**Product:** slide-in mains power supply for a 1U network switch, changed while the switch runs

**Who and why**
- Network technicians replace a failed supply while its twin carries the load. They work at the front of a crowded rack, often one-handed.

**Goals**
- 12 V DC, 250 W, from 100 to 240 V, 50/60 Hz
- Output holds through one lost 60 Hz cycle (16.7 ms), all tolerances included
- Swap without tools; releasing takes 12 N at most
- Input and output status visible from the front

**Must fit (existing switch)**
- Bay 95.8 mm wide and 40.8 mm high; case ends 258 mm behind the switch's face
- Floor key, 48 mm from the case's left side, taking a slot 4 mm wide and 12 mm long, stops the travel
- Card-edge socket for 24 contacts at 2.54 mm pitch on a 1.6 mm edge, 35 mm wide, centred 67.5 mm from the left
- Two windows in the bay's right wall, 17 mm apart, 16 mm behind the face; engage by at least 1 mm at the loosest fit
- Standard C13 cord at the front, plug bodies up to 31.5 mm wide

**Limits**
- Projects 45 mm at most from the switch's face
- 1.3 kg at most
- Latched module survives a 150 N pull; handle also takes 50 N downward
- Intake air from inside the switch, -5 to 45 °C; leaves at the front no more than 20 K warmer
- No front opening wider than 5 mm
- IEC 62368-1 safety, IEC 61000-3-2 harmonics

**Business**
- 100,000 a year
- Factory cost: US$34

**Maker**
- Electronics firm with board assembly, test, press shop, moulding and machining; regular suppliers for castings, extrusions, springs, plating, painting, magnetics, films and catalogue parts

## Design

**What the bay leaves me**

The bay is 95.8 x 40.8 mm, so I make the case 95 x 40 mm, with 0.4 mm of play a side. In height, 1 mm goes to the floor. The board's underside sits at 6 mm and its top at 7.6 mm. Under a 1 mm cover with a 0.4 mm insulating film, 31 mm remain for parts.

I expect about 30 W of loss at full load. At a 15 K rise that needs 30 / (1.15 x 1005 x 15) = 1.7 l/s. Air comes from the switch, so the fan goes at the rear and blows forward. A 40 mm fan doesn't fit between floor and cover. A 30 mm fan does, but has 56% of the frontal area. I keep the 40 x 28 mm fan and end floor and cover ahead of it, so its frame fills the full 40 mm height. The left wall runs on beside it as a guide. The fan's free delivery is 15 CFM, or 7.1 l/s, which leaves plenty to spend on resistance.

The card edge takes the rear right corner. The rear panel therefore steps forward beside the fan, and the socket enters the recess.

**Carrying a lost cycle**

A single converter straight from rectified mains has only 141 V peak at 100 V input. Running down to 100 V, it needs 280 W x 16.7 ms = 4.7 J, which is about 950 uF, rated for 240 V mains as well. A boost stage first, charging to 395 V, solves this and shapes the current for the harmonics limit. With a converter that runs on down to 290 V, 220 uF stores 0.5 x 220e-6 x (395² - 290²) = 7.9 J, or 28 ms at 280 W. A capacitor 20% low leaves 23 ms; ripple, set-point and ageing come off that. I estimate 17 ms with every tolerance against it, but haven't summed them.

The capacitor is 25 x 35 mm. Upright it is too tall for the 31 mm, so it lies down. The main transformer, 35:2:2 in a resonant half bridge, is 28 mm high.

The bridge, boost switch and boost diode share one extruded 6063 heat sink 60 mm long; the half bridge's two switches share one of 30 mm. Fins run along the air with 3.4 mm gaps. A moulded baffle closes the lane beside them and turns some air onto the output stage. The two controllers stand on an upright card, which saves board area.

**A case from plain strip**

At 100,000 a year, progressive dies pay for themselves and laser cutting doesn't. Aluminium would save about 360 g on a 1 mm shell (270 mm round, 258 mm long), but the mass limit doesn't ask for it. The cost target does ask for cheap material, formed threads and spot welds. So base, cover, rear panel, shelf and latch seat are 1 mm galvanised steel DX51D, and the faceplate is 0.8 mm. Threads are extruded collars in the sheet. Screw heads on the case are flush, because it slides on every side.

The faceplate has hexagonal vents 3 mm across flats at 3.9 mm pitch, which leaves 0.9 mm webs, enough for piercing 0.8 mm sheet. Roughly 1,100 mm² is open, of which the guard behind the latch shuts off some 60, so 1.7 l/s leaves at about 1.6 m/s. Two clear pipes carry the status lights from the board to the face, which avoids wired lamps.

**Getting it out with one hand**

Thumbscrews need no tool, but they need turning and can be left loose. I want a latch that closes by itself. A moulded PC-ABS arm as stiff as 0.8 mm steel must be about 3.5 mm thick. With its seat and fixing heads that exceeds the 5 mm between board and case side. So the latch is one steel strip: stainless 420, formed soft because of its two pressed catches, then hardened and tempered.

The strip is riveted to a seat sunk 2.3 mm into the right wall, which brings the rivet heads just flush with the case. The catches stand 2.06 mm proud. With the module pushed fully left, 0.8 mm of that is lost and 1.26 mm still engages. The tongue runs out through a slot in the faceplate, whose ends limit the stroke to 4.2 mm there. By the bending line of a cantilever clamped at the seat's front end, 59 mm behind the face, that is about 5.5 mm at the thumb and 2.7 mm at the catches, which puts them 0.6 mm inside the case's side.

Bending takes 3EId/L³ = 3 x 200,000 x 0.555 x 5.5 / 70³ = 5.3 N. With about 2.5 N of preload, the thumb needs roughly 8 N. The highest stress is at the 4.5 mm eye, where 8.8 mm of width remains: 7.8 N x 62 mm / 0.94 mm³ = 515 MPa. The eye's edge concentrates that up to 1.8 times, to some 930 MPa, against a yield of about 1,100 MPa.

A pull on the latched module pushes the arm in compression. The load lies outside the root, so it presses the tongue against the slot's outer end. The arm is then a column clamped at one end and propped at the other: 20EI/L² over 59 mm gives about 600 N. Two 2.5 mm rivets see 15 MPa of shear at 150 N.

The latch's window leaves gaps of about 7 mm in the side wall, which the bay closes only while the module is in. Behind them lie mains terminals and a capacitor that stays charged after the cord is out. So a moulded guard, 1.6 mm thick at its foot, stands between latch and inlet, 0.5 mm clear of the fully pressed tongue. It runs from the faceplate to the latch's seat, and one of the board's screws holds it.

The release tab is 9 mm wide and begins 0.5 mm beside a 31.5 mm plug. Half a millimetre wider, it would touch the plug; much narrower, it could be pressed with the cord still in.

**A handle that doesn't cover the vents**

A handle on the faceplate would take vent area. I put it on a shelf that carries the floor line 40 mm forward, low enough to leave the face open above it. A 1 mm steel channel forms the bar, held by two glass-filled nylon posts. A 150 N pull at the middle of its 30 mm span bends it with 1,125 Nmm, or about 25 MPa; DC01 yields at 140 MPa or more. Between bar and face there are 21.7 mm for fingertips, and 20 mm at the moulded clip round its middle. The handle is 45 mm wide, which leaves 1.2 mm between its right post and a 31.5 mm plug. At 50.6 mm the post would reach 4.4 mm under such a plug and stop any body more than about 20 mm high.

The weak place is the seam where the shelf meets the floor, 12 mm behind the face. A 50 N push on the bar acts 38.5 mm ahead of it: 1,925 Nmm. A flat 0.8 mm faceplate flange would see about 200 MPa, too close to the yield of mild strip. Six pressed ribs across the seam deepen the section to 2.8 mm. Pushed upward, the shelf's side rims meet the left wall and the faceplate's side flange, 0.2 mm above them.

**Finishes and bought parts**

The faceplate and shelf are painted, with earth faces left in zinc. Handle, release tab, clip, baffle, latch guard and light pipes are moulded in V0 grades; the insulating films are die-cut. I buy the inlet, fan, magnetics, semiconductors, capacitors and fasteners.

**Building it**

1. Weld the latch seat into the base, press in stud and board posts, stick in the floor film, rivet on the latch.
2. Screw the power devices to their sinks, solder these with the control card and magnetics to the board, and screw the board down, with the latch guard's foot under one screw.
3. Spot-weld the stainless contact strip to the faceplate's top flange, snap in the inlet, slide the faceplate over the latch tongue, screw it to the floor and connect line, neutral and earth.
4. Fit bar, handle and clip to the shelf, and the shelf to the faceplate.
5. Fit the fan to the rear panel and slide the panel over the card edge.
6. Close the cover with its film and baffle, then snap on the release tab.

**Against the brief**

- Bay, key and socket: met; 95 x 40 mm, 258 mm behind the face.
- Projection: met, 40 mm of 45 mm. Mass: met, 1.16 kg of 1.3 kg.
- 250 W at 12 V over the full input range: to be tested. So is changing it beside its twin while the switch runs.
- Hold-up: 28 ms nominal, about 17 ms at worst by estimate, so 16.7 ms isn't shown yet. The margin is thin; to be tested. Before that the tolerances must be summed, and the capacitance raised if they leave too little.
- Tool-free release: met by layout. The force, about 8 N, is to be measured. The thumb stroke is long because the arm must clear the bay.
- Catch engagement: 1.26 mm with nominal parts pushed fully left, against 1 mm. Whether the tolerances of bay, case, slot and catches stay within the other 0.26 mm is still to be worked out; if not, the catches must be taller.
- Handle and latch loads: steel bar, rivets and arm calculate safely; nylon posts, ribbed seam and catches are to be tested.
- Cord: met by layout; to be tested with real plugs. A body 31.5 mm wide and up to 35 mm high stands 1.2 mm from the handle's right post and 0.5 mm from the tab, so such a plug must come out before the tab can be pressed.
- Status lights: met, two at the face.
- Air rise, and running on intake air from -5 to 45 °C: to be tested.
- Front openings: met; the widest is 4.2 mm, beside the latch tongue. Out of the bay, the side wall has gaps of about 7 mm round the latch, which the bay normally closes. The insulating guard covers them from inside; before release it must be tried with a test finger and probe.
- Safety and harmonics: to be tested.
- Cost: not costed; parts and work must be priced against the US$34 before release. Common steel strip, formed threads, snap fits and catalogue parts serve it.
- Volume: the dies and moulds suit 100,000 a year.

design.py (build123d, millimetres) builds the pieces and their assembly, and ends with product, the parts list, where each made piece names the folder of its shop programs. Its other words: bodies: what moves as one, the first standing still; joins: how the copies of a body hold; joints: a tree, each at 0 in the pose drawn; stops: copies that meet at the end of a range; cables: drawn only; order: each copy with the way it comes from, and how far; show: about six seconds of the product at work; part_of: the larger machine; limbs: a latch, tab or flap that bends as part of its piece; yearly: how many are made in a year; spec: the ratings, loads, sizes and flows of such a product; tools: tool points with their payload. Part 1 of 2:

FILE: design.py
"""Hot-swap 250 W AC power supply for a 1U network switch."""
from math import atan2, degrees, radians, tan

from build123d import *


# Case. x runs across from the left wall, y back from the face, z up from the underside.
WIDTH, HEIGHT, LENGTH = 95, 40, 258
T, GAP, LAP = 1, 0.2, 0.1  # sheet, bent at an inside radius of T; play at butt seams and in laps
CORNER = 0.5  # corners of stamped outlines
RELIEF = 1.5
WALL_TOP = HEIGHT - T
FLOOR_Y, COVER_Y = 12, 15.5  # front edges of floor and cover
SHELF, RIM, LIP, LIP_X = 40, 5, 3.5, 4.5
SKIRT_Z, SKIRT_LOW_Z, SKIRT_STEP_Y = 30.5, 35.5, 41  # cover flanges
BEAD_X, BEAD_Y, BEAD_L, BEAD_W, BEAD_H = 6, 189, 74, 1.5, 0.6
WALL_SLOTS, WALL_SLOT = [(33.5, 34.1), (33.5, 5.1), (44.5, 7.6)], (10, 2.2)
RUNNER_Z = (4, 32)  # the left wall runs on past the fan
STOP_SLOT_X, STOP_SLOT = 48, (4, 12)  # in the floor's rear edge: the bay's key enters it and stops the travel at its end

# Flush M3 screws, with heads thinner than the sheet, in countersinks and tapped collars
M3, SINK_D, SINK_HOLE, COLLAR_H = 3, 5.5, 4.3, 1
SIDE_Z, RIGHT_YS = 34.5, (46, 234)
LEFT_YS = (46, 220)
TOP_SCREW = (82.5, 22.5)
SHELF_SCREWS = [(x, 6.5) for x in (16, WIDTH / 2, WIDTH - 16)]
FLOOR_SCREWS = [(x, 18) for x, _ in SHELF_SCREWS]
REAR_SCREWS = [(55, 239), (82, 239)]

# Faceplate
FACE_T, FACE_R = 0.8, 0.65
FLANGE_X, TOP_FLANGE, BOTTOM_FLANGE, SIDE_FLANGE = 3.2, 27, 23, 5.5
RIB_L, RIB_W, RIB_H, RIB_OFFSET = 13, 3, 2, 7.5  # ribs beside each screw carry the shelf over to the floor
RIBS = [(x + s * RIB_OFFSET, FLOOR_Y) for x, _ in SHELF_SCREWS for s in (-1, 1)]
STRIP_Y = 3
VENT_AF, VENT_PITCH, VENT_RISE, VENT_TOP, VENT_COLUMNS, VENT_ROWS = 3, 3.9, 3.4, 35.2, 24, 10
FIELD = (1.3, 91.7, 3.3, 36.7)
LAMP_XS, LAMP_Z = (3.5 * VENT_PITCH, 8.5 * VENT_PITCH), VENT_TOP - VENT_RISE
LAMP_RING, LAMP_RISE, LAMP_HOLE = 5, 0.6, 3.2
PIPE_D, LED_Y = 2.6, 9
PEG_YS, PEG_D, PEG_PLAY, PEG_HEAD = (13, 20), 2, 0.15, (3.2, 0.9)
PEGS = [(x, y) for x in LAMP_XS for y in PEG_YS]

# IEC 60320 C14 inlet
INLET_X, INLET_Z, INLET_FLANGE, INLET_CUTOUT = 69.5, 22.2, (31, 24, 2), (27.5, 20)
RECESS, RECESS_DEPTH, POLE_PITCH, EARTH_OFFSET, TERMINAL_Y = (24.25, 16.3), 18, 14, 4, 26

# Latch
LATCH_T, LATCH_Z, ROOT_W, EARS_W, TONGUE_W = 0.8, 18.5, 13, 25, 11
SEAT_DEPTH, SEAT_Y, WINDOW_END = 2.3, 59, 79  # the sunken seat under the latch's root: a plate behind the wall
SEAT_W, SEAT_END = 22, 97
ROOT_END, HINGE_Y, TIP_Y = 76, 56, -16.3
JOG_YS, LATCH_R = (9.8, 8), 1.5 * LATCH_T  # so short a jog is slanted
ROOT_X, JOG_X, TONGUE_X = WIDTH - SEAT_DEPTH + LATCH_T / 2, 94.8, 92.3  # middle of the strip
LATCH_LEAN = degrees(atan2(JOG_X - ROOT_X, HINGE_Y - JOG_YS[0]))
LATCH_SWING, LATCH_PRELOAD = 4.3, 2
STOP_X = TONGUE_X - LATCH_T / 2 - HINGE_Y * tan(radians(LATCH_SWING))
CATCH_Y, CATCH_PITCH, CATCH_L, CATCH_W, CATCH_H = 16, 17, 6, 5, 2
RIVET_D, RIVET_HOLE, RIVET_YS, EYE_Y, EYE_D = 2.5, 2.6, (63, 71), 51, 4.5
WINDOW_TOP, WINDOW_HALF = 34, ROOT_W / 2 + 1.3
TAB_X, TAB_Y, TAB_W, TAB_H, TAB_L, TAB_WALL = 90.25, -4, 9, 13.5, 14, 1.4  # it clears a C13 body 31.5 wide by 0.5
BARB_Y, BARB_H, SLIT_L = -10, 0.6, 11

# Handle
HANDLE_X, HANDLE_Y, HANDLE_W, HANDLE_H = 30, -33, 45, 11  # its right post stands clear of the same C13 body
POST_W, POST_FOOT, POST_TOP, WALL = 7.5, 15.6, 13, 1.5
SILL_H, EAR_X, EAR_Y, EAR_D, EAR_T = 4, 24.2, 19.5, 7.6, 2
BAR_L, BAR_W, BAR_H, BAR_Y, BAR_TOP = 41.4, 9.6, 5, 6.5, HANDLE_H - WALL
CLIP_W, CLIP_FOOT, CLIP_BARB = 10.6, 1.7, 0.4
HANDLE_SCREWS = [(HANDLE_X + s * EAR_X, HANDLE_Y + EAR_Y) for s in (-1, 1)]

# Fan 40 x 28, holes on a 32 square, and the rear panel
FAN, FAN_DEPTH, FAN_PITCH, FAN_HOLE, FAN_X = 40, 28, 32, 3.5, 21.2
FAN_Y, FAN_SCREW = LENGTH - T - FAN_DEPTH, (3.9, 6.5)
CUTOUT = (FAN_X + FAN / 2 + GAP, FAN_Y - GAP)
FAN_SCREWS = [(FAN_X + i * FAN_PITCH / 2, FAN / 2 + k * FAN_PITCH / 2) for i in (-1, 1) for k in (-1, 1)]
WEB_X, BULKHEAD_Y, FOOT, SIDE_Y = 43, 244, (45, 90.3, 234.5), 228
GRILLE_D, GRILLE_AF, GRILLE_PITCH = 37, 4.9, 6
EDGE_ROOM = (1, 1.6, 2)  # beside, under and over the card edge

BOARD_T, BOARD_Z, BOARD_X, BOARD_Y = 1.6, 6, (5, 90), (4, BULKHEAD_Y - 1)
BOARD_TOP = BOARD_Z + BOARD_T
INLET_NOTCH, FAN_NOTCH = (54, 42), (45, FAN_Y - 2)
EDGE_X, EDGE_W, EDGE_Y, PITCH, FINGERS, KEY = 67.5, 35, LENGTH - 1, 2.54, 13, 4
FINGER_XS = [EDGE_X + (k - (FINGERS - 1) / 2) * PITCH for k in range(FINGERS)]
STANDOFFS = [(11.5, 30), (85.5, 47), (11.5, 148), (85.5, 146.5), (11.5, 221), (85.5, 229), (49, 231)]
STANDOFF_D, STUD, STUD_D = 4.2, (72, 34), 4
MAINS_PLUG, MAINS_PITCH, FAN_PLUG = (66, 48.5), 7.92, (22, 222)
LINER_T, LINER_Y, TOP_LINER = 0.4, (BOTTOM_FLANGE + 0.5, 216), (77, 197)

# Latch guard: outer faces ahead of its step and behind it; front end, step and rear end; bottom and top
GUARD_T, GUARD_XS, GUARD_YS, GUARD_ZS = 1.6, (87.2, 90.6), (1.2, 41.6, 60.2), (4.2, 37.5)
GUARD_FOOT, GUARD_SCREW = 1.2, STANDOFFS[1]

# Heat sinks: their faces, front ends, lengths and the parts on them
SINK_X, SINK_H, SPINE, FIN_L, FIN_T, FINS = 38, 26, 4, 10, 1.5, 6
FIN_PITCH = (SINK_H - FIN_T) / (FINS - 1)
BOLT_Z = FIN_T / 2 + 3.5 * FIN_PITCH
BRIDGE_Y, BOOST_Y, DIODE_Y, HIGH_Y, LOW_Y = 72, 93, 107, 127.5, 142.5
BOOST_SINK, BRIDGE_SINK = (56, 60, (BRIDGE_Y, BOOST_Y, DIODE_Y)), (120, 30, (HIGH_Y, LOW_Y))
SINK_PIN_D, SINK_PIN_IN, SINK_PIN_DEPTH = 2, 3, 5
SINK_PINS = [(SINK_X - SPINE / 2, y) for y0, length, _ in (BOOST_SINK, BRIDGE_SINK) for y in (y0 + SINK_PIN_IN, y0 + length - SINK_PIN_IN)]

# Air baffle: a vane behind the fan, a dam across the left lane and a shroud along the fins
BAFFLE_T, BAFFLE_FOOT, BAFFLE_ROOF, DAM_X, DAM_Y = 1.5, 11, 6, 3.2, 151
BAFFLE_SEAM = WALL_TOP - LINER_T - BAFFLE_T
VANE_AT, VANE_L, VANE_ANGLE = (32.5, 207), 40, 35

# Control card on its header
CARD_X, CARD_Y, CARD_L, CARD_H, HEADER_Z = 14.5, 117, 48, 26, 3
HEADER_YS = [(k - 7) * PITCH for k in range(16) if k not in (12, 13)]
HEADER_X = CARD_X + BOARD_T + 4

# Leaded parts: lead diameter and leads about the part's origin
LEAD_L, LEAD_PLAY = BOARD_T + 1.5, 0.3
MOSFET_LEADS = 0.9, [(3.7, -PITCH), (7.5, 0), (3.7, PITCH)]
DIODE_LEADS = 0.9, [(3.7, -PITCH), (3.7, PITCH)]
BRIDGE_LEADS = 1.1, [(3.7, k * PITCH) for k in (-3, -1, 1, 3)]
LINE_CHOKE_LEADS = 0.9, [(5, -6.5), (-5, -6.5), (-5, 6.5), (5, 6.5)]
BOOST_CHOKE_LEADS = 0.9, [(-12.5, -14), (-12.5, 14), (12.5, -14), (7.5, -14)]
TRANSFORMER_LEADS = 1.2, [(-14, -15), (-4, -15), *((x, 15) for x in (-14.5, -11, -5.25, -1.75, 1.75, 5.25, 11, 14.5))]
STANDBY_LEADS = 0.7, [(7, -6.5), (2.5, -6.5), (-3, -6.5), (-7, -6.5), (-3, 6.5), (3, 6.5)]
BULK_LEADS = 0.9, [(0, -5), (0, 5)]
HEADER_LEADS = 0.7, [(0, y) for y in HEADER_YS]
LEADED = {
    "D1": ((SINK_X, BRIDGE_Y), BRIDGE_LEADS), "Q1": ((SINK_X, BOOST_Y), MOSFET_LEADS), "D2": ((SINK_X, DIODE_Y), DIODE_LEADS),
    "Q2": ((SINK_X, HIGH_Y), MOSFET_LEADS), "Q3": ((SINK_X, LOW_Y), MOSFET_LEADS), "J2": ((HEADER_X, CARD_Y), HEADER_LEADS),
    "L1": ((55, 61), LINE_CHOKE_LEADS), "L2": ((72, 100), BOOST_CHOKE_LEADS), "C6": ((51.5, 129.5), BULK_LEADS),
    "T1": ((71, 170), TRANSFORMER_LEADS), "T2": ((21.5, 181), STANDBY_LEADS),
}

UP = (Align.CENTER, Align.CENTER, Align.MIN)
DOWN = (Align.CENTER, Align.CENTER, Align.MAX)
FRONT = Plane.XZ  # normal toward the viewer


def block(x0, x1, y0, y1, z0, z1):
    return Solid.make_box(x1 - x0, y1 - y0, z1 - z0, Plane((x0, y0, z0)))


def patch(x0, x1, y0, y1):
    return Face(Wire.make_polygon([(x0, y0), (x1, y0), (x1, y1), (x0, y1)]))


def bent(plane, points, start, end, t=T, r=T):
    """Sheet along a middle line, bent at each corner, from start to end along the plane's normal."""
    with BuildPart() as sheet:
        with BuildSketch(plane.offset(start)):
            with BuildLine():
                FilletPolyline(*points, radius=r + t / 2)
            trace(line_width=t)
        extrude(amount=end - start, dir=plane.z_dir)
    return sheet.part


def corners(sheet, t=T):
    """The square corners of a stamped outline, where both cut faces have room for a radius."""
    cuts = [f for f in sheet.faces() if f.geom_type == GeomType.PLANE]
    found = []
    for edge in sheet.edges().filter_by(GeomType.LINE):
        if abs(edge.length - t) < 1e-4:
            pair = [f for f in cuts if any(edge.is_same(e) for e in f.edges())]
            beside = [e for f in pair for e in f.edges() if not e.is_same(edge) and e.distance_to(edge) < 1e-4]
            if len(pair) == 2 and all(e.geom_type == GeomType.LINE and e.length > 2.1 * CORNER for e in beside):
                found += [edge] * (abs(pair[0].normal_at().dot(pair[1].normal_at())) < 0.9)
    return found


def facing(points, normal):
    return Locations(*(Plane(p, z_dir=normal) for p in points))


def countersink():
    """A coined seat for a flush screw, below z = 0."""
    with BuildPart() as seat:
        Cone(SINK_HOLE / 2, SINK_D / 2, (SINK_D - SINK_HOLE) / 2, align=DOWN)
        Cylinder(SINK_HOLE / 2, T, align=DOWN)
    return seat.part


def make_base():
    with BuildPart() as base:
        add(bent(FRONT, [(T / 2, WALL_TOP), (T / 2, T / 2), (WIDTH - T / 2, T / 2), (WIDTH - T / 2, WALL_TOP)], -LENGTH, -FACE_T))
        add(block(0, WIDTH, 0, FLOOR_Y, 0, RIM + GAP), mode=Mode.SUBTRACT)
        for low, high in ((0, RUNNER_Z[0]), (RUNNER_Z[1], HEIGHT)):
            add(block(0, CUTOUT[0], CUTOUT[1], LENGTH, low, high), mode=Mode.SUBTRACT)
        with Locations((STOP_SLOT_X, LENGTH)):
            Box(*STOP_SLOT, T, align=(Align.CENTER, Align.MAX, Align.MIN), mode=Mode.SUBTRACT)
        low, high = LATCH_Z - WINDOW_HALF, LATCH_Z + WINDOW_HALF
        with BuildSketch(Plane.YZ.offset(WIDTH - T)):
            Polygon((0, RIM + GAP), (21, RIM + GAP), (25, 10), (HINGE_Y, low), (WINDOW_END, low), (WINDOW_END, high), (HINGE_Y, high), (14, WINDOW_TOP), (0, WINDOW_TOP), align=None)
            with Locations(*WALL_SLOTS):
                RectangleRounded(*WALL_SLOT, CORNER)
        extrude(amount=T, mode=Mode.SUBTRACT)
        fillet(corners(base.part), CORNER)
        with Locations(*STANDOFFS):
            Hole(STANDOFF_D / 2, T)
        with Locations(STUD):
            Hole(STUD_D / 2, T)
        with Locations(*WALL_SCREWS, *under(FLOOR_SCREWS + REAR_SCREWS)):
            add(countersink(), mode=Mode.SUBTRACT)
    return base.part


def under(points):
    return [Plane(p, z_dir=(0, 0, -1)).location for p in points]


WALL_SCREWS = [Plane((x, y, SIDE_Z), z_dir=(way, 0, 0)).location for x, way, ys in ((WIDTH, 1, RIGHT_YS), (0, -1, LEFT_YS)) for y in ys]
PANEL_SCREW = WALL_SCREWS[1]  # it passes through the cover into the rear panel
SKIRT_SCREWS = [at for at in WALL_SCREWS if at is not PANEL_SCREW]
COVER_SCREW = Location((*TOP_SCREW, HEIGHT))


def tapped(sheet, screws, depth, t=T):
    """The sheet with a tapped collar for each screw; depth runs from the screw's seat to the sheet's far face."""
    with BuildPart() as part:
        add(sheet)
        with Locations(*screws), Locations((0, 0, -depth)):
            Cylinder((M3 + t) / 2, COLLAR_H, align=DOWN)
            Cylinder(M3 / 2, 2 * COLLAR_H + t, mode=Mode.SUBTRACT)
    return part.part


def make_cover():
    with BuildPart() as cover:
        left, right, top = 1.5 * T + LAP, WIDTH - 1.5 * T - LAP, HEIGHT - T / 2
        add(bent(FRONT, [(left, SKIRT_Z), (left, top), (right, top), (right, SKIRT_Z)], -LENGTH, -COVER_Y))
        add(block(0, WIDTH, 0, SKIRT_STEP_Y, 0, SKIRT_LOW_Z), mode=Mode.SUBTRACT)
        add(block(0, CUTOUT[0], CUTOUT[1], LENGTH, 0, HEIGHT), mode=Mode.SUBTRACT)
        fillet(corners(cover.part), CORNER)
        for z, mode in ((WALL_TOP, Mode.ADD), (HEIGHT, Mode.SUBTRACT)):
            with BuildSketch(Plane((BEAD_X, BEAD_Y, z))):
                SlotOverall(BEAD_L + 2 * BEAD_H, BEAD_W + 2 * BEAD_H, rotation=90)
            extrude(amount=-BEAD_H, taper=45, mode=mode)
        with Locations(COVER_SCREW):
            add(countersink(), mode=Mode.SUBTRACT)
        with Locations(PANEL_SCREW):
            Hole(M3 / 2 + 0.3, 3 * T)
    return tapped(cover.part, SKIRT_SCREWS, 2 * T + LAP)


def honeycomb():
    """Vents, trimmed by the lands round lamps, inlet and latch."""
    with BuildSketch() as vents:
        with Locations(*(((k + 1 - row % 2 / 2) * VENT_PITCH, VENT_TOP - row * VENT_RISE) for row in range(VENT_ROWS) for k in range(VENT_COLUMNS))):
            RegularPolygon(VENT_AF / 2, 6, major_radius=False, rotation=30)
        add(patch(*FIELD), mode=Mode.INTERSECT)
        sill, half = INLET_Z - INLET_FLANGE[1] / 2 - 0.3, INLET_FLANGE[0] / 2
        lands = [patch(x - VENT_PITCH, x + VENT_PITCH, LAMP_Z - 3.7, HEIGHT) for x in LAMP_XS]
        lands += [patch(INLET_X - half + 0.6, INLET_X + half - 0.7, sill, HEIGHT), patch(INLET_X, WIDTH, sill, LATCH_Z + TONGUE_W / 2 + 2)]
        for land in lands:
            add(land, mode=Mode.SUBTRACT)
    return [f for f in vents.faces() if f.area > 2.5]


def make_faceplate():
    t, edge, relief = FACE_T, WIDTH - 2, 1.9
    with BuildPart() as blank:
        add(bent(Plane.YZ, [(BOTTOM_FLANGE, T + t / 2), (t / 2, T + t / 2), (t / 2, WALL_TOP - t / 2), (TOP_FLANGE, WALL_TOP - t / 2)], FLANGE_X, WIDTH - FLANGE_X, t, FACE_R))
        add([block(0, edge, 0, t, RIM + GAP, WALL_TOP - relief), block(2, edge, 0, t, T + relief, RIM + GAP)])
        add(bent(Plane.XY, [(edge, t / 2), (WIDTH - t / 2, t / 2), (WIDTH - t / 2, SIDE_FLANGE)], RIM + GAP, WINDOW_TOP - GAP, t, FACE_R))
        fillet(corners(blank.part, t), CORNER)
        for y, mode in ((0, Mode.ADD), (t, Mode.SUBTRACT)):
            with facing([(x, y, LAMP_Z) for x in LAMP_XS], (0, -1, 0)):
                Cone(LAMP_RING / 2 + LAMP_RISE, LAMP_RING / 2, LAMP_RISE, align=UP, mode=mode)
        for z, mode in ((T + t, Mode.ADD), (T, Mode.SUBTRACT)):
            with BuildSketch(Plane.XY.offset(z)), Locations(*RIBS):
                SlotOverall(RIB_L + 2 * RIB_H, RIB_W + 2 * RIB_H, rotation=90)
            extrude(amount=RIB_H, taper=45, mode=mode)
    with BuildPart() as plate:
        add(tapped(blank.part, [COVER_SCREW, *under(SHELF_SCREWS + FLOOR_SCREWS)], T + t, t))
        with BuildSketch(FRONT.offset(1)):
            with Locations((INLET_X, INLET_Z)):
                RectangleRounded(*INLET_CUTOUT, 0.4)
            with Locations(*((x, LAMP_Z) for x in LAMP_XS)):
                Circle(LAMP_HOLE / 2)
            with Locations((STOP_X, LATCH_Z + TONGUE_W / 2 + 0.5)):
                RectangleRounded(TONGUE_X + LATCH_T / 2 - STOP_X, TONGUE_W + BARB_H + 1, 0.4, align=(Align.MIN, Align.MAX))
        extrude(amount=-2, mode=Mode.SUBTRACT)
        add(Compound([Solid.extrude(FRONT.offset(1) * vent, (0, 2, 0)) for vent in honeycomb()]), mode=Mode.SUBTRACT)
    return plate.part


def make_contact_strip():
    """Bare land for the bay's shielding fingers, spot welded on the faceplate's top flange."""
    with BuildPart() as strip:
        with BuildSketch():
            RectangleRounded(WIDTH - 2 * (T + GAP), COVER_Y - GAP - STRIP_Y, CORNER)
        extrude(amount=T)
    return strip.part


def make_shelf():
    with BuildPart() as shelf:
        add(bent(FRONT, [(T / 2, RIM), (T / 2, T / 2), (WIDTH - T / 2, T / 2), (WIDTH - T / 2, RIM)], GAP - FLOOR_Y, SHELF))
        add(block(LIP_X - RELIEF, WIDTH - LIP_X + RELIEF, -SHELF, 3 * T - SHELF, 0, T), mode=Mode.SUBTRACT)
        add(bent(Plane.YZ, [(3 * T - SHELF, T / 2), (T / 2 - SHELF, T / 2), (T / 2 - SHELF, LIP)], LIP_X, WIDTH - LIP_X))
        fillet(corners(shelf.part), CORNER)
        with Locations(*under(SHELF_SCREWS)):
            add(countersink(), mode=Mode.SUBTRACT)
    return tapped(shelf.part, under(HANDLE_SCREWS), T)


def grille():
    with BuildSketch() as vents:
        with Locations(*(Vector(i + k / 2, k * 0.866) * GRILLE_PITCH for i in range(-4, 5) for k in range(-3, 4))):
            RegularPolygon(GRILLE_AF / 2, 6, major_radius=False, rotation=30)
        Circle(GRILLE_D / 2, mode=Mode.INTERSECT)
    return [f for f in vents.faces() if f.area > 4]

def make_rear_panel():
    """Grille, web and bulkhead, screwed to the floor by a foot and to the right wall by a side flange."""
    back, wall, side = LENGTH - T / 2, BULKHEAD_Y + T / 2, WIDTH - 2.5 * T - 2 * LAP
    left, (foot_left, foot_right, toe), (beside, below, above) = FAN_X - FAN / 2, FOOT, EDGE_ROOM
    with BuildPart() as panel:
        add(bent(Plane.XY, [(left, back), (WEB_X, back), (WEB_X, wall), (side, wall), (side, SIDE_Y)], T, WALL_TOP))
        add(block(left, left + FAN - 1.5, LENGTH - T, LENGTH, 0.4, HEIGHT - 0.4))
        add(block(WEB_X - T, WIDTH, SIDE_Y, BULKHEAD_Y + 3 * T, 0, 3.6 * T), mode=Mode.SUBTRACT)
        add(block(foot_right, WIDTH, SIDE_Y, LENGTH, WALL_TOP - 1.4, HEIGHT), mode=Mode.SUBTRACT)
        add(bent(Plane.YZ, [(wall, BOARD_Z), (wall, 1.5 * T), (toe, 1.5 * T)], foot_left, foot_right))
        add(block(EDGE_X - EDGE_W / 2 - beside, EDGE_X + EDGE_W / 2 + beside, BULKHEAD_Y, LENGTH, BOARD_Z - below, BOARD_TOP + above), mode=Mode.SUBTRACT)
        fillet(corners(panel.part), CORNER)
        with facing([(x, LENGTH, z) for x, z in FAN_SCREWS], (0, 1, 0)):
            add(countersink(), mode=Mode.SUBTRACT)
        add(Compound([Solid.extrude(Pos(FAN_X, LENGTH, FAN / 2) * (FRONT * vent), (0, -T, 0)) for vent in grille()]), mode=Mode.SUBTRACT)
    return tapped(tapped(panel.part, under(REAR_SCREWS), 2 * T), [PANEL_SCREW], 3 * T + 2 * LAP)


def make_latch_seat():
    """A joggled plate, spot welded inside the wall behind the latch's window."""
    lap, seat, step = WIDTH - 1.5 * T, WIDTH - SEAT_DEPTH - T / 2, ROOT_END + 1.2
    with BuildPart() as plate:
        add(bent(Plane.XY, [(lap, SEAT_END), (lap, step + lap - seat), (seat, step), (seat, SEAT_Y)], LATCH_Z - SEAT_W / 2, LATCH_Z + SEAT_W / 2))
        fillet(corners(plate.part), CORNER)
        with facing([(WIDTH - SEAT_DEPTH, y, LATCH_Z) for y in RIVET_YS], (1, 0, 0)):
            Hole(RIVET_HOLE / 2, T)
    return plate.part


def on_arm(y, up):
    """A place on the outer face of the latch's leaning arm."""
    arm = Pos(ROOT_X, HINGE_Y, LATCH_Z) * Rot(0, 0, LATCH_LEAN)
    return arm * Plane((LATCH_T / 2, y - HINGE_Y, up), x_dir=(0, 0, -1), z_dir=(1, 0, 0)).location

CATCHES = [on_arm(CATCH_Y, s * CATCH_PITCH / 2) for s in (-1, 1)]


def make_latch():
    t = LATCH_T
    with BuildPart() as hood:
        with BuildSketch(Plane.XZ.offset(CATCH_W / 2)):
            Trapezoid(CATCH_L, CATCH_H, 45, align=(Align.CENTER, Align.MIN))
        extrude(amount=-CATCH_W)
        with BuildSketch(Plane.YZ):
            Polygon((-CATCH_W / 2, 0), (CATCH_W / 2, 0), (-CATCH_W / 2, CATCH_H), align=None)
        extrude(amount=CATCH_L, both=True, mode=Mode.INTERSECT)
    with BuildPart() as latch:
        line = [(ROOT_X, ROOT_END), (ROOT_X, HINGE_Y), *zip((JOG_X, TONGUE_X), JOG_YS), (TONGUE_X, TIP_Y)]
        add(bent(Plane.XY, line, LATCH_Z - EARS_W / 2, LATCH_Z + EARS_W / 2, t, LATCH_R))
        half = [(ROOT_END, ROOT_W / 2), (HINGE_Y - 2, ROOT_W / 2), (24, ROOT_W / 2 + 1.5), (20, EARS_W / 2), (12.3, EARS_W / 2), (12.3, TONGUE_W / 2), (TIP_Y, TONGUE_W / 2)]
        barb = [(BARB_Y - 3, -TONGUE_W / 2), (BARB_Y, -TONGUE_W / 2 - BARB_H), (BARB_Y, -TONGUE_W / 2)]
        lower = [(y, -z) for y, z in reversed(half)]
        with BuildSketch(Plane((WIDTH, 0, LATCH_Z), x_dir=(0, 1, 0), z_dir=(1, 0, 0))):
            Polygon(*half, lower[0], *barb, *lower[1:], align=None)
            with Locations(*((y, 0) for y in RIVET_YS)):
                Circle(RIVET_HOLE / 2, mode=Mode.SUBTRACT)
        extrude(amount=5, both=True, mode=Mode.INTERSECT)
        fillet(corners(latch.part, t), CORNER)
        with Locations(on_arm(EYE_Y, 0)):
            Hole(EYE_D / 2, t)
        with Locations(*CATCHES):
            add(hood.part)
            with Locations((0, 0, -t)):
                add(hood.part, mode=Mode.SUBTRACT)
    return latch.part


def barb_notch():  # open to the tab's front
    with BuildPart() as notch:
        with BuildSketch(Plane.XY.offset(TAB_L)), Locations((TONGUE_X - TAB_X, -TONGUE_W / 2 - 0.9)):
            Rectangle(1.6, 2.2)
        extrude(amount=TAB_Y - BARB_Y - 0.1 - TAB_L, taper=0.6)
    return notch.part


def make_release_tab():
    """A cap, open at z = 0. Two ribs hold the tongue against its wall, and the barb stands in the notch below."""
    groove, play, rib = TONGUE_X - TAB_X, 0.15, (1.2, 1.4)
    half_t, half_w = LATCH_T / 2 + play, TONGUE_W / 2 + play
    with BuildPart() as tab:
        with BuildSketch():
            RectangleRounded(TAB_W, TAB_H, 1)
        extrude(amount=TAB_L, taper=0.6)
        fillet(tab.edges().group_by(Axis.Z)[-1], 0.6)
        with BuildSketch() as hollow:
            add(patch(TAB_WALL - TAB_W / 2, groove + half_t, -half_w, half_w))
            fillet(hollow.vertices().group_by(Axis.X)[0], 0.6)
            with Locations((groove - half_t - rib[0] / 2, 0)), GridLocations(0, 2 * half_w - rib[1], 1, 2):
                Rectangle(*rib, mode=Mode.SUBTRACT)
        extrude(amount=TAB_L - TAB_WALL, taper=0.55, mode=Mode.SUBTRACT)
        with BuildSketch(), Locations((groove, -half_w)):  # a slit lets the lower wall spring over the barb
            Rectangle(TAB_W, 1, align=(Align.MIN, Align.MIN))
        extrude(amount=SLIT_L, taper=0.55, mode=Mode.SUBTRACT)
        add(barb_notch(), mode=Mode.SUBTRACT)
    return tab.part


def post_section(inset, z, open_side):
    depth = POST_FOOT + (POST_TOP - POST_FOOT) * z / HANDLE_H
    draft = z * tan(radians(1))
    return Pos(0, 0, z) * patch(HANDLE_W / 2 - POST_W + draft - open_side, HANDLE_W / 2 - inset - draft, inset + draft, depth - inset)


def make_handle():
    """Two hollow posts on a sill, with a screw ear behind each. The origin is the middle of its front edge."""
    with BuildPart() as post:
        loft([post_section(0, z, 0) for z in (0, HANDLE_H)])
        fillet(post.edges().group_by(Axis.Z)[-1], 0.7)
        with BuildSketch(), Locations((EAR_X, EAR_Y)):
            Circle(EAR_D / 2)
            with Locations((EAR_D / 2 - 2, 0)):  # the neck runs behind the whole post
                Rectangle(EAR_D + 3, EAR_Y - POST_TOP, align=(Align.MAX, Align.MAX))
        extrude(amount=EAR_T, taper=1)
        with Locations((EAR_X, EAR_Y)):
            Cone((M3 + T + GAP) / 2, (M3 + T + 1.5 * GAP) / 2, EAR_T, align=UP, mode=Mode.SUBTRACT)
        loft([post_section(WALL - 0.1, z, 1) for z in (0, BAR_TOP)], mode=Mode.SUBTRACT)
    with BuildPart() as handle:
        with BuildSketch():
            Rectangle(HANDLE_W - 2 * POST_W + 1, WALL - 0.1, align=(Align.CENTER, Align.MIN))
        extrude(amount=SILL_H, taper=1)
        with BuildSketch(Plane.XY.offset(SILL_H)):
            Rectangle(CLIP_W + 0.8, 4 * WALL)
        extrude(amount=CLIP_FOOT - GAP - SILL_H, taper=2, mode=Mode.SUBTRACT)
        add([post.part, post.part.mirror(Plane.YZ)])
    return handle.part


def make_handle_bar():
    """A channel whose four feet stand on the shelf inside the handle's posts."""
    y, top, span = (BAR_W - T) / 2, BAR_TOP - T / 2, HANDLE_W / 2 - POST_W + 1
    with BuildPart() as bar:
        add(bent(Plane.YZ, [(-y, 0), (-y, top), (y, top), (y, 0)], -BAR_L / 2, BAR_L / 2))
        add(block(-span, span, -BAR_W, BAR_W, 0, BAR_TOP - BAR_H), mode=Mode.SUBTRACT)
        fillet(corners(bar.part), CORNER)
    return bar.part


def make_handle_clip():
    inner, outer, catch = BAR_W / 2, BAR_Y, BAR_TOP - BAR_H - 0.3
    half = [(outer, HANDLE_H), (outer, CLIP_FOOT), (inner + 0.3, CLIP_FOOT), (inner - CLIP_BARB, catch - 0.5), (inner - CLIP_BARB, catch), (inner, catch), (inner, BAR_TOP)]
    with BuildPart() as clip:
        with BuildSketch(Plane.YZ) as section:
            Polygon(*((-y, z) for y, z in half), *reversed(half), align=None)
            fillet(section.vertices().group_by(Axis.Y)[-1], 1.2)
            fillet([v for v in section.vertices() if abs(v.Y - BAR_TOP) < 1e-6], 0.6)
        extrude(amount=CLIP_W / 2, both=True, taper=0.6)
    return clip.part


def make_light_pipe():
    """It stands over its LED at the origin, on two pegs that are heat-staked under the board. Its round tip finds the faceplate's hole."""
    high, reach, pegs = LAMP_Z - BOARD_TOP, LED_Y + LAMP_RISE + 0.8, [y - LED_Y for y in PEG_YS]
    with BuildPart() as pipe:
        with BuildLine(Plane.YZ):
            FilletPolyline((0, 1.5), (0, high), (-reach, high), radius=6)
        with BuildSketch(Plane.XY.offset(1.5)):
            Circle(PIPE_D / 2)
        sweep()
        fillet(pipe.faces().sort_by(Axis.Y)[0].edges(), 1)
        with Locations(*((0, y) for y in pegs)):
            Cylinder(PEG_HEAD[0] / 2, 5.5, align=UP)
            Cylinder((PEG_D - PEG_PLAY) / 2, BOARD_T, align=DOWN)
            with Locations((0, 0, -BOARD_T)):
                Cylinder(PEG_HEAD[0] / 2, PEG_HEAD[1], align=DOWN)
        with Locations((0, pegs[1] / 2, 4)):
            Cylinder(1.1, pegs[1], rotation=(90, 0, 0))
    return pipe.part


def make_liner():
    (front, rear), (left, right), (step_x, step_y) = LINER_Y, (BOARD_X[0] - 1.5, BOARD_X[1] + 1.5), (INLET_NOTCH[0] + 2, INLET_NOTCH[1] - 2)
    with BuildPart() as liner:
        with BuildSketch() as outline:
            Polygon((left, front), (step_x, front), (step_x, step_y), (right, step_y), (right, rear), (left, rear), align=None)
            fillet(outline.vertices(), 2)
            with Locations(*STANDOFFS[:4]):
                Circle(STANDOFF_D / 2 + 0.3, mode=Mode.SUBTRACT)
        extrude(amount=LINER_T)
    return liner.part


def make_top_liner():
    with BuildPart() as liner:
        with BuildSketch():
            RectangleRounded(*TOP_LINER, 2, align=(Align.CENTER, Align.MIN))
        extrude(amount=LINER_T)
    return liner.part


def make_air_baffle():
    """Walls under a roof. The vane turns air onto the output stage; dam and shroud drive the rest through the fins."""
    t, front, shroud = BAFFLE_T, BOOST_SINK[0], SINK_X - SPINE - FIN_L - 1
    seam = Plane.XY.offset(BAFFLE_SEAM)
    with BuildPart() as baffle:
        with BuildSketch(seam):
            add([patch(shroud - t, shroud, front, DAM_Y), patch(DAM_X, shroud, DAM_Y - t, DAM_Y)])
            with Locations(VANE_AT):
                Rectangle(VANE_L, t, rotation=-VANE_ANGLE)
        extrude(amount=BAFFLE_FOOT - BAFFLE_SEAM, taper=0.5)
        with BuildSketch(seam):
            add([patch(shroud - t, VANE_AT[0], front, VANE_AT[1]), patch(DAM_X, shroud, DAM_Y - BAFFLE_ROOF, DAM_Y)])
            with Locations(VANE_AT):
                Rectangle(VANE_L, 2 * BAFFLE_ROOF, rotation=-VANE_ANGLE)
        extrude(amount=t, taper=1)
    return baffle.part


def make_latch_guard():
    """An insulating wall behind the latch's window, clear of the pressed tongue. Its foot lies on the board under a board screw."""
    t, (ahead, behind), (front, bend, rear), (low, high), (x, y) = GUARD_T, GUARD_XS, GUARD_YS, GUARD_ZS, GUARD_SCREW
    with BuildPart() as guard:
        with BuildSketch(Plane.XY.offset(low)):
            add([patch(ahead - t, ahead, front, bend), patch(ahead - t, behind, bend - t, bend), patch(behind - t, behind, bend - t, rear)])
        extrude(amount=high - low, taper=0.5)
        add(block(0, WIDTH, bend - 0.1, LENGTH, 0, BOARD_TOP), mode=Mode.SUBTRACT)
        with BuildSketch(Plane.XY.offset(BOARD_TOP)):
            add(patch(x - 4, behind - t / 2, y - 4, y + 4))
        extrude(amount=GUARD_FOOT, taper=1)
        with Locations((x, y, BOARD_TOP)):
            Hole(M3 / 2 + 0.2, 2 * GUARD_FOOT)
    return guard.part


def make_main_board():
    (left, right), (front, rear) = BOARD_X, BOARD_Y
    with BuildPart() as board:
        with BuildSketch() as outline:
            Polygon((left, front), (INLET_NOTCH[0], front), INLET_NOTCH, (right, INLET_NOTCH[1]), (right, rear), (EDGE_X + EDGE_W / 2, rear), (EDGE_X + EDGE_W / 2, EDGE_Y),
                    (EDGE_X - EDGE_W / 2, EDGE_Y), (EDGE_X - EDGE_W / 2, rear), (FAN_NOTCH[0], rear), FAN_NOTCH, (left, FAN_NOTCH[1]), align=None)
            fillet(outline.vertices(), 0.8)
            with Locations((FINGER_XS[KEY], EDGE_Y)):
                SlotOverall(18, 1.8, rotation=90, mode=Mode.SUBTRACT)
        extrude(amount=BOARD_T)
        holes = [(1.6, STANDOFFS), (PEG_D / 2, PEGS), ((SINK_PIN_D + LEAD_PLAY) / 2, SINK_PINS)]
        holes += [((d + LEAD_PLAY) / 2, [(x + u, y + v) for u, v in leads]) for (x, y), (d, leads) in LEADED.values()]
        for radius, places in holes:
            with Locations(*places):
                Hole(radius, BOARD_T)
    return board.part


def make_control_card():
    with BuildPart() as card:
        with BuildSketch():
            RectangleRounded(CARD_L, CARD_H, 1, align=(Align.CENTER, Align.MIN))
            with Locations(*((y, HEADER_Z) for y in HEADER_YS)):
                Circle((HEADER_LEADS[0] + LEAD_PLAY) / 2, mode=Mode.SUBTRACT)
        extrude(amount=BOARD_T)
    return card.part


def sink_section():
    """The extrusion, with its mounting face at x = 0."""
    with BuildSketch() as section:
        Rectangle(SPINE, SINK_H, align=(Align.MAX, Align.MIN))
        with Locations(*((0, k * FIN_PITCH) for k in range(FINS))):
            Rectangle(SPINE + FIN_L, FIN_T, align=(Align.MAX, Align.MIN))
        fillet(section.vertices(), 0.5)
    return section.sketch


def heat_sink(front, length, bolts):
    with BuildPart() as sink:
        with BuildSketch(FRONT):
            add(sink_section())
        extrude(amount=-length)
        with facing([(0, y - front, BOLT_Z) for y in bolts], (1, 0, 0)):
            Hole(M3 / 2, SPINE + 1)
        with Locations(*((-SPINE / 2, y) for y in (SINK_PIN_IN, length - SINK_PIN_IN))):
            Hole(SINK_PIN_D / 2, SINK_PIN_DEPTH + 1)
            with Locations((0, 0, SINK_PIN_DEPTH + 1)):
                Cone(SINK_PIN_D / 2, 0, 0.6, align=UP, mode=Mode.SUBTRACT)
    return sink.part


def make_boost_sink():
    return heat_sink(*BOOST_SINK)


def make_half_bridge_sink():
    return heat_sink(*BRIDGE_SINK)


# Bought parts, those inside the case
def leads(spec, top):
    d, places = spec
    return [Solid.make_cylinder(d / 2, LEAD_L + top, Plane((x, y, -LEAD_L))) for x, y in places]


def power_package(spec, width, height, thick, tab):
    """An insulated package with its back at x = 0; a lead that stands ahead of the body is cranked."""
    top = BOLT_Z + 3.4
    with BuildPart() as package:
        add([block(0, tab, -width / 2, width / 2, top - height, top), block(0, thick, -width / 2, width / 2, top - height, BOLT_Z - 3.4)])
        for (x, y), lead in zip(spec[1], leads(spec, top - height + 1)):
            add([lead, block(tab - 1, x, y - 0.3, y + 0.3, top - height, top - height + 0.6)])
        with facing([(tab, 0, BOLT_Z)], (1, 0, 0)):
            Hole(1.6, tab)
    return package.part


def make_mosfet():
    return power_package(MOSFET_LEADS, 10.2, 16, 4.6, 2.8)


def make_boost_diode():
    return power_package(DIODE_LEADS, 10.2, 16, 4.6, 2.8)


def make_bridge():
    return power_package(BRIDGE_LEADS, 22, 18.5, 3.5, 2.8)


def wound(spec, width, length, height):
    """A ferrite core round a taped winding, on a bobbin with two pin rails."""
    with BuildPart() as part:
        with Locations((0, 0, 0.55 * height)):
            Box(width, length - 6, 0.4 * height)
        with BuildSketch(FRONT), Locations((0, 0.55 * height)):
            RectangleRounded(0.7 * width, 0.9 * height, 0.28 * height)
        extrude(amount=0.28 * length, both=True)
        for s in (-1, 1):
            with Locations((0, s * (length / 2 - 3))):
                Box(width - 1, 6, 0.4 * height, align=UP)
        add(leads(spec, 1))
    return part.part


def make_transformer():
    return wound(TRANSFORMER_LEADS, 35, 35, 28)


def make_boost_choke():
    return wound(BOOST_CHOKE_LEADS, 32, 32, 24)


def make_standby_transformer():
    return wound(STANDBY_LEADS, 18, 17, 15)


def make_line_choke():
    with BuildPart() as choke:
        Box(14, 19, 2, align=UP)
        with Locations((0, 0, 12)):
            Cylinder(10.5, 12, rotation=(0, 90, 0))
            Cylinder(3.5, 12, rotation=(0, 90, 0), mode=Mode.SUBTRACT)
        add(leads(LINE_CHOKE_LEADS, 1))
    return choke.part


def make_bulk_capacitor():
    d, length = 25, 35
    with BuildPart() as can:
        with Locations((3 + length / 2, 0, d / 2)):
            Cylinder(d / 2, length, rotation=(0, 90, 0))
        fillet(can.edges().filter_by(GeomType.CIRCLE), 1)
        add(leads(BULK_LEADS, d / 2))
        add([block(-0.5, 3, y - 0.5, y + 0.5, d / 2 - 0.5, d / 2 + 0.5) for _, y in BULK_LEADS[1]])
    return can.part


def make_header():
    reach, high = HEADER_X - CARD_X, HEADER_Z + 0.5
    with BuildPart() as header:
        add(block(BOARD_T - reach, BOARD_T - reach + 2.5, HEADER_YS[0] - PITCH / 2, HEADER_YS[-1] + PITCH / 2, high - 1.25, high + 1.25))
        add(leads(HEADER_LEADS, high + 0.5))
        with Locations(*((0, y, high) for y in HEADER_YS)):
            Cylinder(0.3, reach + 1, rotation=(0, -90, 0), align=UP)
    return header.part


def make_sink_pin():
    with BuildPart() as pin:
        Cylinder(SINK_PIN_D / 2 + 0.02, SINK_PIN_DEPTH + LEAD_L, align=UP)
    return pin.part


def make_inlet():
    """Its flange lies on z = 0 and faces +z."""
    (w, h, flange), body = INLET_FLANGE, [size - GAP for size in INLET_CUTOUT]
    with BuildPart() as inlet:
        with BuildSketch():
            RectangleRounded(w, h, 1)
        extrude(amount=flange)
        Box(*body, RECESS_DEPTH, align=DOWN)
        with BuildSketch(Plane.YZ):
            for s in (-1, 1):
                Polygon((s * body[1] / 2, -FACE_T), (s * (body[1] / 2 + 0.5), -FACE_T), (s * body[1] / 2, -5), align=None)
        extrude(amount=4, both=True)
        with BuildSketch(Plane.XY.offset(flange)) as recess:
            Rectangle(*RECESS)
            chamfer(recess.vertices().group_by(Axis.Y)[-1], 4.6)
            fillet(recess.vertices().group_by(Axis.Y)[0], 2)
        extrude(amount=-RECESS_DEPTH, mode=Mode.SUBTRACT)
        with Locations(*POLES):
            Box(2, 4, 2 * RECESS_DEPTH, mode=Mode.SUBTRACT)
    return inlet.part


# IEC 60320-1: seen from outside with earth on top, line is on the left
POLES = LINE, NEUTRAL, EARTH = (-POLE_PITCH / 2, -EARTH_OFFSET / 2), (POLE_PITCH / 2, -EARTH_OFFSET / 2), (0, EARTH_OFFSET / 2)

def blade(length):
    """An inlet pin, with its solder tag behind."""
    floor = INLET_FLANGE[2] - RECESS_DEPTH
    with BuildPart() as pin:
        add(block(-1, 1, -2, 2, -RECESS_DEPTH, floor + length))
        chamfer(pin.edges().group_by(Axis.Z)[-1], 0.5)
        add(block(-0.4, 0.4, -2, 2, -TERMINAL_Y, -RECESS_DEPTH))
    return pin.part


def make_inlet_pin():
    return blade(13)


def make_earth_pin():
    return blade(16)


def make_fan():
    """The frame, from its intake face at z = 0."""
    flange, rib = 4, 3
    with BuildPart() as frame:
        with BuildSketch():
            RectangleRounded(FAN, FAN, 2)
        extrude(amount=FAN_DEPTH)
        with BuildSketch(Plane.XY.offset(flange)):
            with GridLocations(FAN - 9, FAN - 11, 2, 2):
                RectangleRounded(7, 13, 1)
            Circle(FAN / 2 + 0.3, mode=Mode.SUBTRACT)
        extrude(amount=FAN_DEPTH - 2 * flange, mode=Mode.SUBTRACT)
        add(block(-FAN / 2, -9, 13, FAN / 2, (FAN_DEPTH - rib) / 2, (FAN_DEPTH + rib) / 2))
        add(block(-10.5, -8, FAN / 2 - 1.5, FAN / 2, 0, FAN_DEPTH), mode=Mode.SUBTRACT)
        Hole(FAN / 2 - 1, FAN_DEPTH)
        with Locations((0, 0, FAN_DEPTH)):
            Cylinder(9.5, 8, align=DOWN)
            Cylinder(1.5, FAN_DEPTH - 6, align=DOWN)
            with PolarLocations(14, 4, 45):
                Box(11, 1.5, 4, align=DOWN)
        with GridLocations(FAN_PITCH, FAN_PITCH, 2, 2):
            Hole(FAN_HOLE / 2, FAN_DEPTH)
    return frame.part


def make_fan_rotor():
    with BuildPart() as rotor:
        with PolarLocations(13.5, 5), Locations((0, 0, 10.5)):
            Box(12, 0.9, 19, rotation=(40, 0, 0))
        Cylinder(FAN / 2 - 1.6, FAN_DEPTH, align=UP, mode=Mode.INTERSECT)
        with Locations((0, 0, 2)):
            Cylinder(9.5, FAN_DEPTH - 10.1, align=UP)
        with Locations((0, 0, 5.9)):
            Cylinder(1.53, FAN_DEPTH, align=UP, mode=Mode.SUBTRACT)
    return rotor.part


def screw(d, length, head):
    """head: its outline (radius, z) from the top down to the shank; it has a cross recess."""
    with BuildPart() as part:
        with BuildSketch(Plane.XZ):
            Polygon((0, head[0][1]), *head, (d / 2, head[-1][1]), (d / 2, 0.3 - length), (d / 2 - 0.3, -length), (0, -length), align=None)
        revolve(axis=Axis.Z)
        for plane in (Plane.XZ, Plane.YZ):
            with BuildSketch(plane), Locations((0, head[0][1])):
                Polygon((-1.4, 0), (0, -1.6), (1.4, 0), align=None)
            extrude(amount=0.3, both=True, mode=Mode.SUBTRACT)
    return part.part


def make_flush_screw():
    return screw(M3, 4, [(SINK_D / 2, 0), (SINK_D / 2 - 0.75, -0.75)])


def make_handle_screw():
    return screw(M3, T + EAR_T, [(2.6, 1), (3.5, 0.5), (3.5, 0)])


def make_pan_screw():
    return screw(M3, 6, [(1.6, 2.4), (2.8, 1.1), (2.8, 0)])


def make_fan_screw():
    return screw(*FAN_SCREW, [(SINK_D / 2, 0), (SINK_D / 2 - 0.75, -0.75)])


def make_rivet():
    grip = T + LATCH_T
    with BuildPart() as rivet:
        with BuildSketch(Plane.XZ):
            with BuildLine():
                RadiusArc((0, 1.5), (2.2, 0), 2.4)
                Polyline((2.2, 0), (RIVET_D / 2, 0), (RIVET_D / 2, -grip), (2.2, -grip))
                RadiusArc((2.2, -grip), (0, -grip - 1.5), 2.4)
                Line((0, -grip - 1.5), (0, 1.5))
            make_face()
        revolve(axis=Axis.Z)
    return rivet.part


def ring(outside, bore, height):
    with BuildPart() as part:
        Cylinder(outside / 2, height, align=UP)
        Hole(bore / 2, height)
    return part.part


def make_standoff():
    return ring(STANDOFF_D, M3, BOARD_Z)


def make_earth_stud():
    with BuildPart() as stud:
        Cylinder(STUD_D / 2, 8, align=UP)
    return stud.part


def make_toothed_washer():
    return ring(8, 4.3, 1)


def make_earth_lug():
    with BuildPart() as lug:
        add(ring(8, 4.3, 0.8))
        add(block(-12, -3, -1.6, 1.6, 0, 0.8))
        with Locations((-10, 0, 1.9)):
            Cylinder(1.6, 4, rotation=(0, 90, 0))
    return lug.part


def make_earth_nut():
    with BuildPart() as nut:
        with BuildSketch():
            RegularPolygon(3.5, 6, major_radius=False)
            Circle(STUD_D / 2, mode=Mode.SUBTRACT)
        extrude(amount=3.2)
    return nut.part


def on_board(reference):
    return Location((*LEADED[reference][0], BOARD_TOP))


if __name__ == "__main__":
    flush, handle_screw, pan, fan_screw, rivet = make_flush_screw(), make_handle_screw(), make_pan_screw(), make_fan_screw(), make_rivet()

    standoff, pipe, mosfet, sink_pin, inlet_pin = make_standoff(), make_light_pipe(), make_mosfet(), make_sink_pin(), make_inlet_pin()
    inlet_at = Location((INLET_X, 0, INLET_Z), (90, 0, 0))
    fan_at = Location((FAN_X, LENGTH - T, FAN / 2), (90, 0, 0))
    bar_at = Location((HANDLE_X, HANDLE_Y + BAR_Y, T))
    assembly = Compound(children=[
        Location((0, 0, 0)) * make_base(),  # Base-1
        Location((0, 0, 0)) * make_cover(),  # Cover-1
        Location((0, 0, 0)) * make_faceplate(),  # Faceplate-1
        Location((WIDTH / 2, (STRIP_Y + COVER_Y - GAP) / 2, WALL_TOP)) * make_contact_strip(),  # Contact strip-1
        Location((0, 0, 0)) * make_shelf(),  # Shelf-1
        Location((0, 0, 0)) * make_rear_panel(),  # Rear panel-1
        Location((0, 0, 0)) * make_latch_seat(),  # Latch seat-1
        Location((0, 0, 0)) * make_latch(),  # Latch spring-1
        *[Location((ROOT_X + LATCH_T / 2, y, LATCH_Z), (0, 90, 0)) * rivet for y in RIVET_YS],  # Rivet
        Location((TAB_X, TAB_Y, LATCH_Z), (90, 0, 0)) * make_release_tab(),  # Release tab-1
        Location((HANDLE_X, HANDLE_Y, T)) * make_handle(),  # Handle-1
        bar_at * make_handle_bar(),  # Handle bar-1
        bar_at * make_handle_clip(),  # Handle clip-1
        *[Location((*p, T + EAR_T)) * handle_screw for p in HANDLE_SCREWS],  # Handle screw
        inlet_at * make_inlet(),  # Inlet-1
        *[inlet_at * Location(p) * inlet_pin for p in (LINE, NEUTRAL)],  # Inlet pin
        inlet_at * Location(EARTH) * make_earth_pin(),  # Earth pin-1
        Location(STUD) * make_earth_stud(),  # Earth stud-1
        Location((*STUD, T)) * make_toothed_washer(),  # Toothed washer-1
        Location((*STUD, T + 1)) * make_earth_lug(),  # Earth lug-1
        Location((*STUD, T + 1.8)) * make_earth_nut(),  # Earth nut-1
        *[Location(p) * standoff for p in STANDOFFS],  # Standoff
        Location((0, 0, T)) * make_liner(),  # Liner-1
        Location((WIDTH / 2, TOP_FLANGE + 1, WALL_TOP - LINER_T)) * make_top_liner(),  # Top liner-1
        Location((0, 0, 0)) * make_air_baffle(),  # Air baffle-1
        Location((0, 0, 0)) * make_latch_guard(),  # Latch guard-1
        Location((0, 0, BOARD_Z)) * make_main_board(),  # Main board-1
        *[Location((*p, BOARD_TOP + GUARD_FOOT * (p == GUARD_SCREW))) * pan for p in STANDOFFS],  # Board screw
        *[Location((x, LED_Y, BOARD_TOP)) * pipe for x in LAMP_XS],  # Light pipe
        Plane((CARD_X, CARD_Y, BOARD_TOP + 0.5), x_dir=(0, 1, 0), z_dir=(1, 0, 0)).location * make_control_card(),  # Control card-1
        on_board("J2") * make_header(),  # Pin header-1
        Location((SINK_X, BOOST_SINK[0], BOARD_TOP)) * make_boost_sink(),  # Boost heat sink-1
        Location((SINK_X, BRIDGE_SINK[0], BOARD_TOP)) * make_half_bridge_sink(),  # Half-bridge heat sink-1
        *[Location((*p, BOARD_TOP - LEAD_L)) * sink_pin for p in SINK_PINS],  # Solder pin
        on_board("D1") * make_bridge(),  # Bridge rectifier-1
        on_board("D2") * make_boost_diode(),  # Boost diode-1
        *[on_board(q) * mosfet for q in ("Q1", "Q2", "Q3")],  # MOSFET
        *[Location((SINK_X + 2.8, y, BOARD_TOP + BOLT_Z), (0, 90, 0)) * pan for y in BOOST_SINK[2] + BRIDGE_SINK[2]],  # Sink screw
        on_board("L1") * make_line_choke(),  # Line choke-1
        on_board("L2") * make_boost_choke(),  # Boost choke-1
        on_board("C6") * make_bulk_capacitor(),  # Bulk capacitor-1
        on_board("T1") * make_transformer(),  # Transformer-1
        on_board("T2") * make_standby_transformer(),  # Standby transformer-1
        fan_at * make_fan(),  # Fan-1
        fan_at * make_fan_rotor(),  # Fan rotor-1
        *[Location((x, LENGTH, z), (-90, 0, 0)) * fan_screw for x, z in FAN_SCREWS],  # Fan screw
        *[at * flush for at in (COVER_SCREW, *WALL_SCREWS)],  # Cover screw
        *[at * flush for at in under(SHELF_SCREWS + FLOOR_SCREWS + REAR_SCREWS)],  # Case screw
    ])


def made(folder, material, finish, **more):
    return {"folder": folder, "material": material, "finish": finish, **more}


def bought(name, material, finish, grams, **more):
    return {"bought": name, "material": material, "finish": finish, "grams": grams, **more}


def copies(name, first, last):
    return [f"{name}-{k}" for k in range(first, last + 1)]


def step(*names, way=(0, 0, 1), travel=45):
    return {"put": list(names), "from": list(way), "travel": travel}


def wire(d, finish, *points):
    return {"d": d, "finish": finish, "through": [["case", list(at), list(way)] for at, way in points]}


def tag(pole):
    return (INLET_X + pole[0], TERMINAL_Y - 1, INLET_Z + pole[1]), BEHIND


def male(start, end, d=M3, pitch=0.5):
    return [{"male": True, "d": d, "pitch": pitch, "from": [0, 0, start], "to": [0, 0, end]}]


SHEET, GREY = "galvanised steel DX51D", "#4b4d50 paint"
INLET = "IEC 60320 C14 inlet 10 A 250 V, snap-in"
FAN_UNIT = "fan 40 x 28 12 V 3 W 15 CFM 150 Pa, ball bearings, PWM"
FLUSH = bought("undercut countersunk screw M3 x 4, cross recess", "steel", "zinc steel", 0.3, threads=male(-0.75, -4))
BELOW, AHEAD, BEHIND, LEFT, RIGHT = (0, 0, -1), (0, -1, 0), (0, 1, 0), (-1, 0, 0), (1, 0, 0)
SOLDERED = ["Bridge rectifier-1", "Boost diode-1", *copies("MOSFET", 1, 3), *copies("Solder pin", 1, 4), "Pin header-1"]
MAGNETICS = ["Line choke-1", "Boost choke-1", "Bulk capacitor-1", "Transformer-1", "Standby transformer-1"]

product = {
    "name": "Hot-swap 250 W AC power supply for a network switch",
    "yearly": 100000,
    "part_of": "network switch",
    "pieces": {
        "Base": made("base", SHEET, "zinc steel"),
        "Cover": made("cover", SHEET, "zinc steel"),
        "Faceplate": made("faceplate", SHEET, GREY),
        "Contact strip": made("contact_strip", "stainless steel 304", "stainless steel"),
        "Shelf": made("shelf", SHEET, GREY),
        "Rear panel": made("rear_panel", SHEET, "zinc steel"),
        "Latch seat": made("latch_seat", SHEET, "zinc steel"),
        "Latch spring": made("latch", "stainless steel 420", "stainless steel", flexible=True),
        "Release tab": made("release_tab", "PC-ABS V0", "#66666c plastic"),
        "Handle": made("handle", "PA6-GF30 V0", "#28282a plastic"),
        "Handle bar": made("handle_bar", "steel DC01", "chrome"),
        "Handle clip": made("handle_clip", "PC-ABS V0", "#3a3a3c plastic"),
        "Light pipe": made("light_pipe", "PC V0", "clear", set=True),
        "Liner": made("liner", "PC V0", "black plastic"),
        "Top liner": made("top_liner", "PC V0", "black plastic"),
        "Air baffle": made("air_baffle", "PC-ABS V0", "black plastic"),
        "Latch guard": made("latch_guard", "PC-ABS V0", "black plastic"),
        "Main board": made("main_board", "FR4", "green"),
        "Control card": made("control_card", "FR4", "green"),
        "Boost heat sink": made("boost_sink", "aluminium 6063-T6", "aluminium"),
        "Half-bridge heat sink": made("half_bridge_sink", "aluminium 6063-T6", "aluminium"),
        "Inlet": bought(INLET, "PA6 V0", "#2e2e30 plastic", 7),
        "Inlet pin": bought(INLET, "brass", "nickel", 1.3),
        "Earth pin": bought(INLET, "brass", "nickel", 1.5),
        "Fan": bought(FAN_UNIT, "PBT-GF30 V0", "#333432 plastic", 32),
        "Fan rotor": bought(FAN_UNIT, "PBT-GF30 V0", "black plastic", 14),
        "Bridge rectifier": bought("bridge rectifier GBU8J 600 V 8 A, 4.5 W loss", "epoxy", "black plastic", 4),
        "Boost diode": bought("ultrafast diode 600 V 8 A TO-220F, 1.2 W loss", "epoxy", "black plastic", 2),
        "MOSFET": bought("MOSFET 600 V 20 A 0.19 ohm TO-220F, 3 W loss", "epoxy", "black plastic", 2),
        "Line choke": bought("common-mode choke 2 x 6.8 mH 4 A", "ferrite", "copper", 22),
        "Boost choke": bought("boost choke PQ32/20 130 uH with sense winding, 2.5 W loss", "ferrite", "#d8b030 plastic", 60),
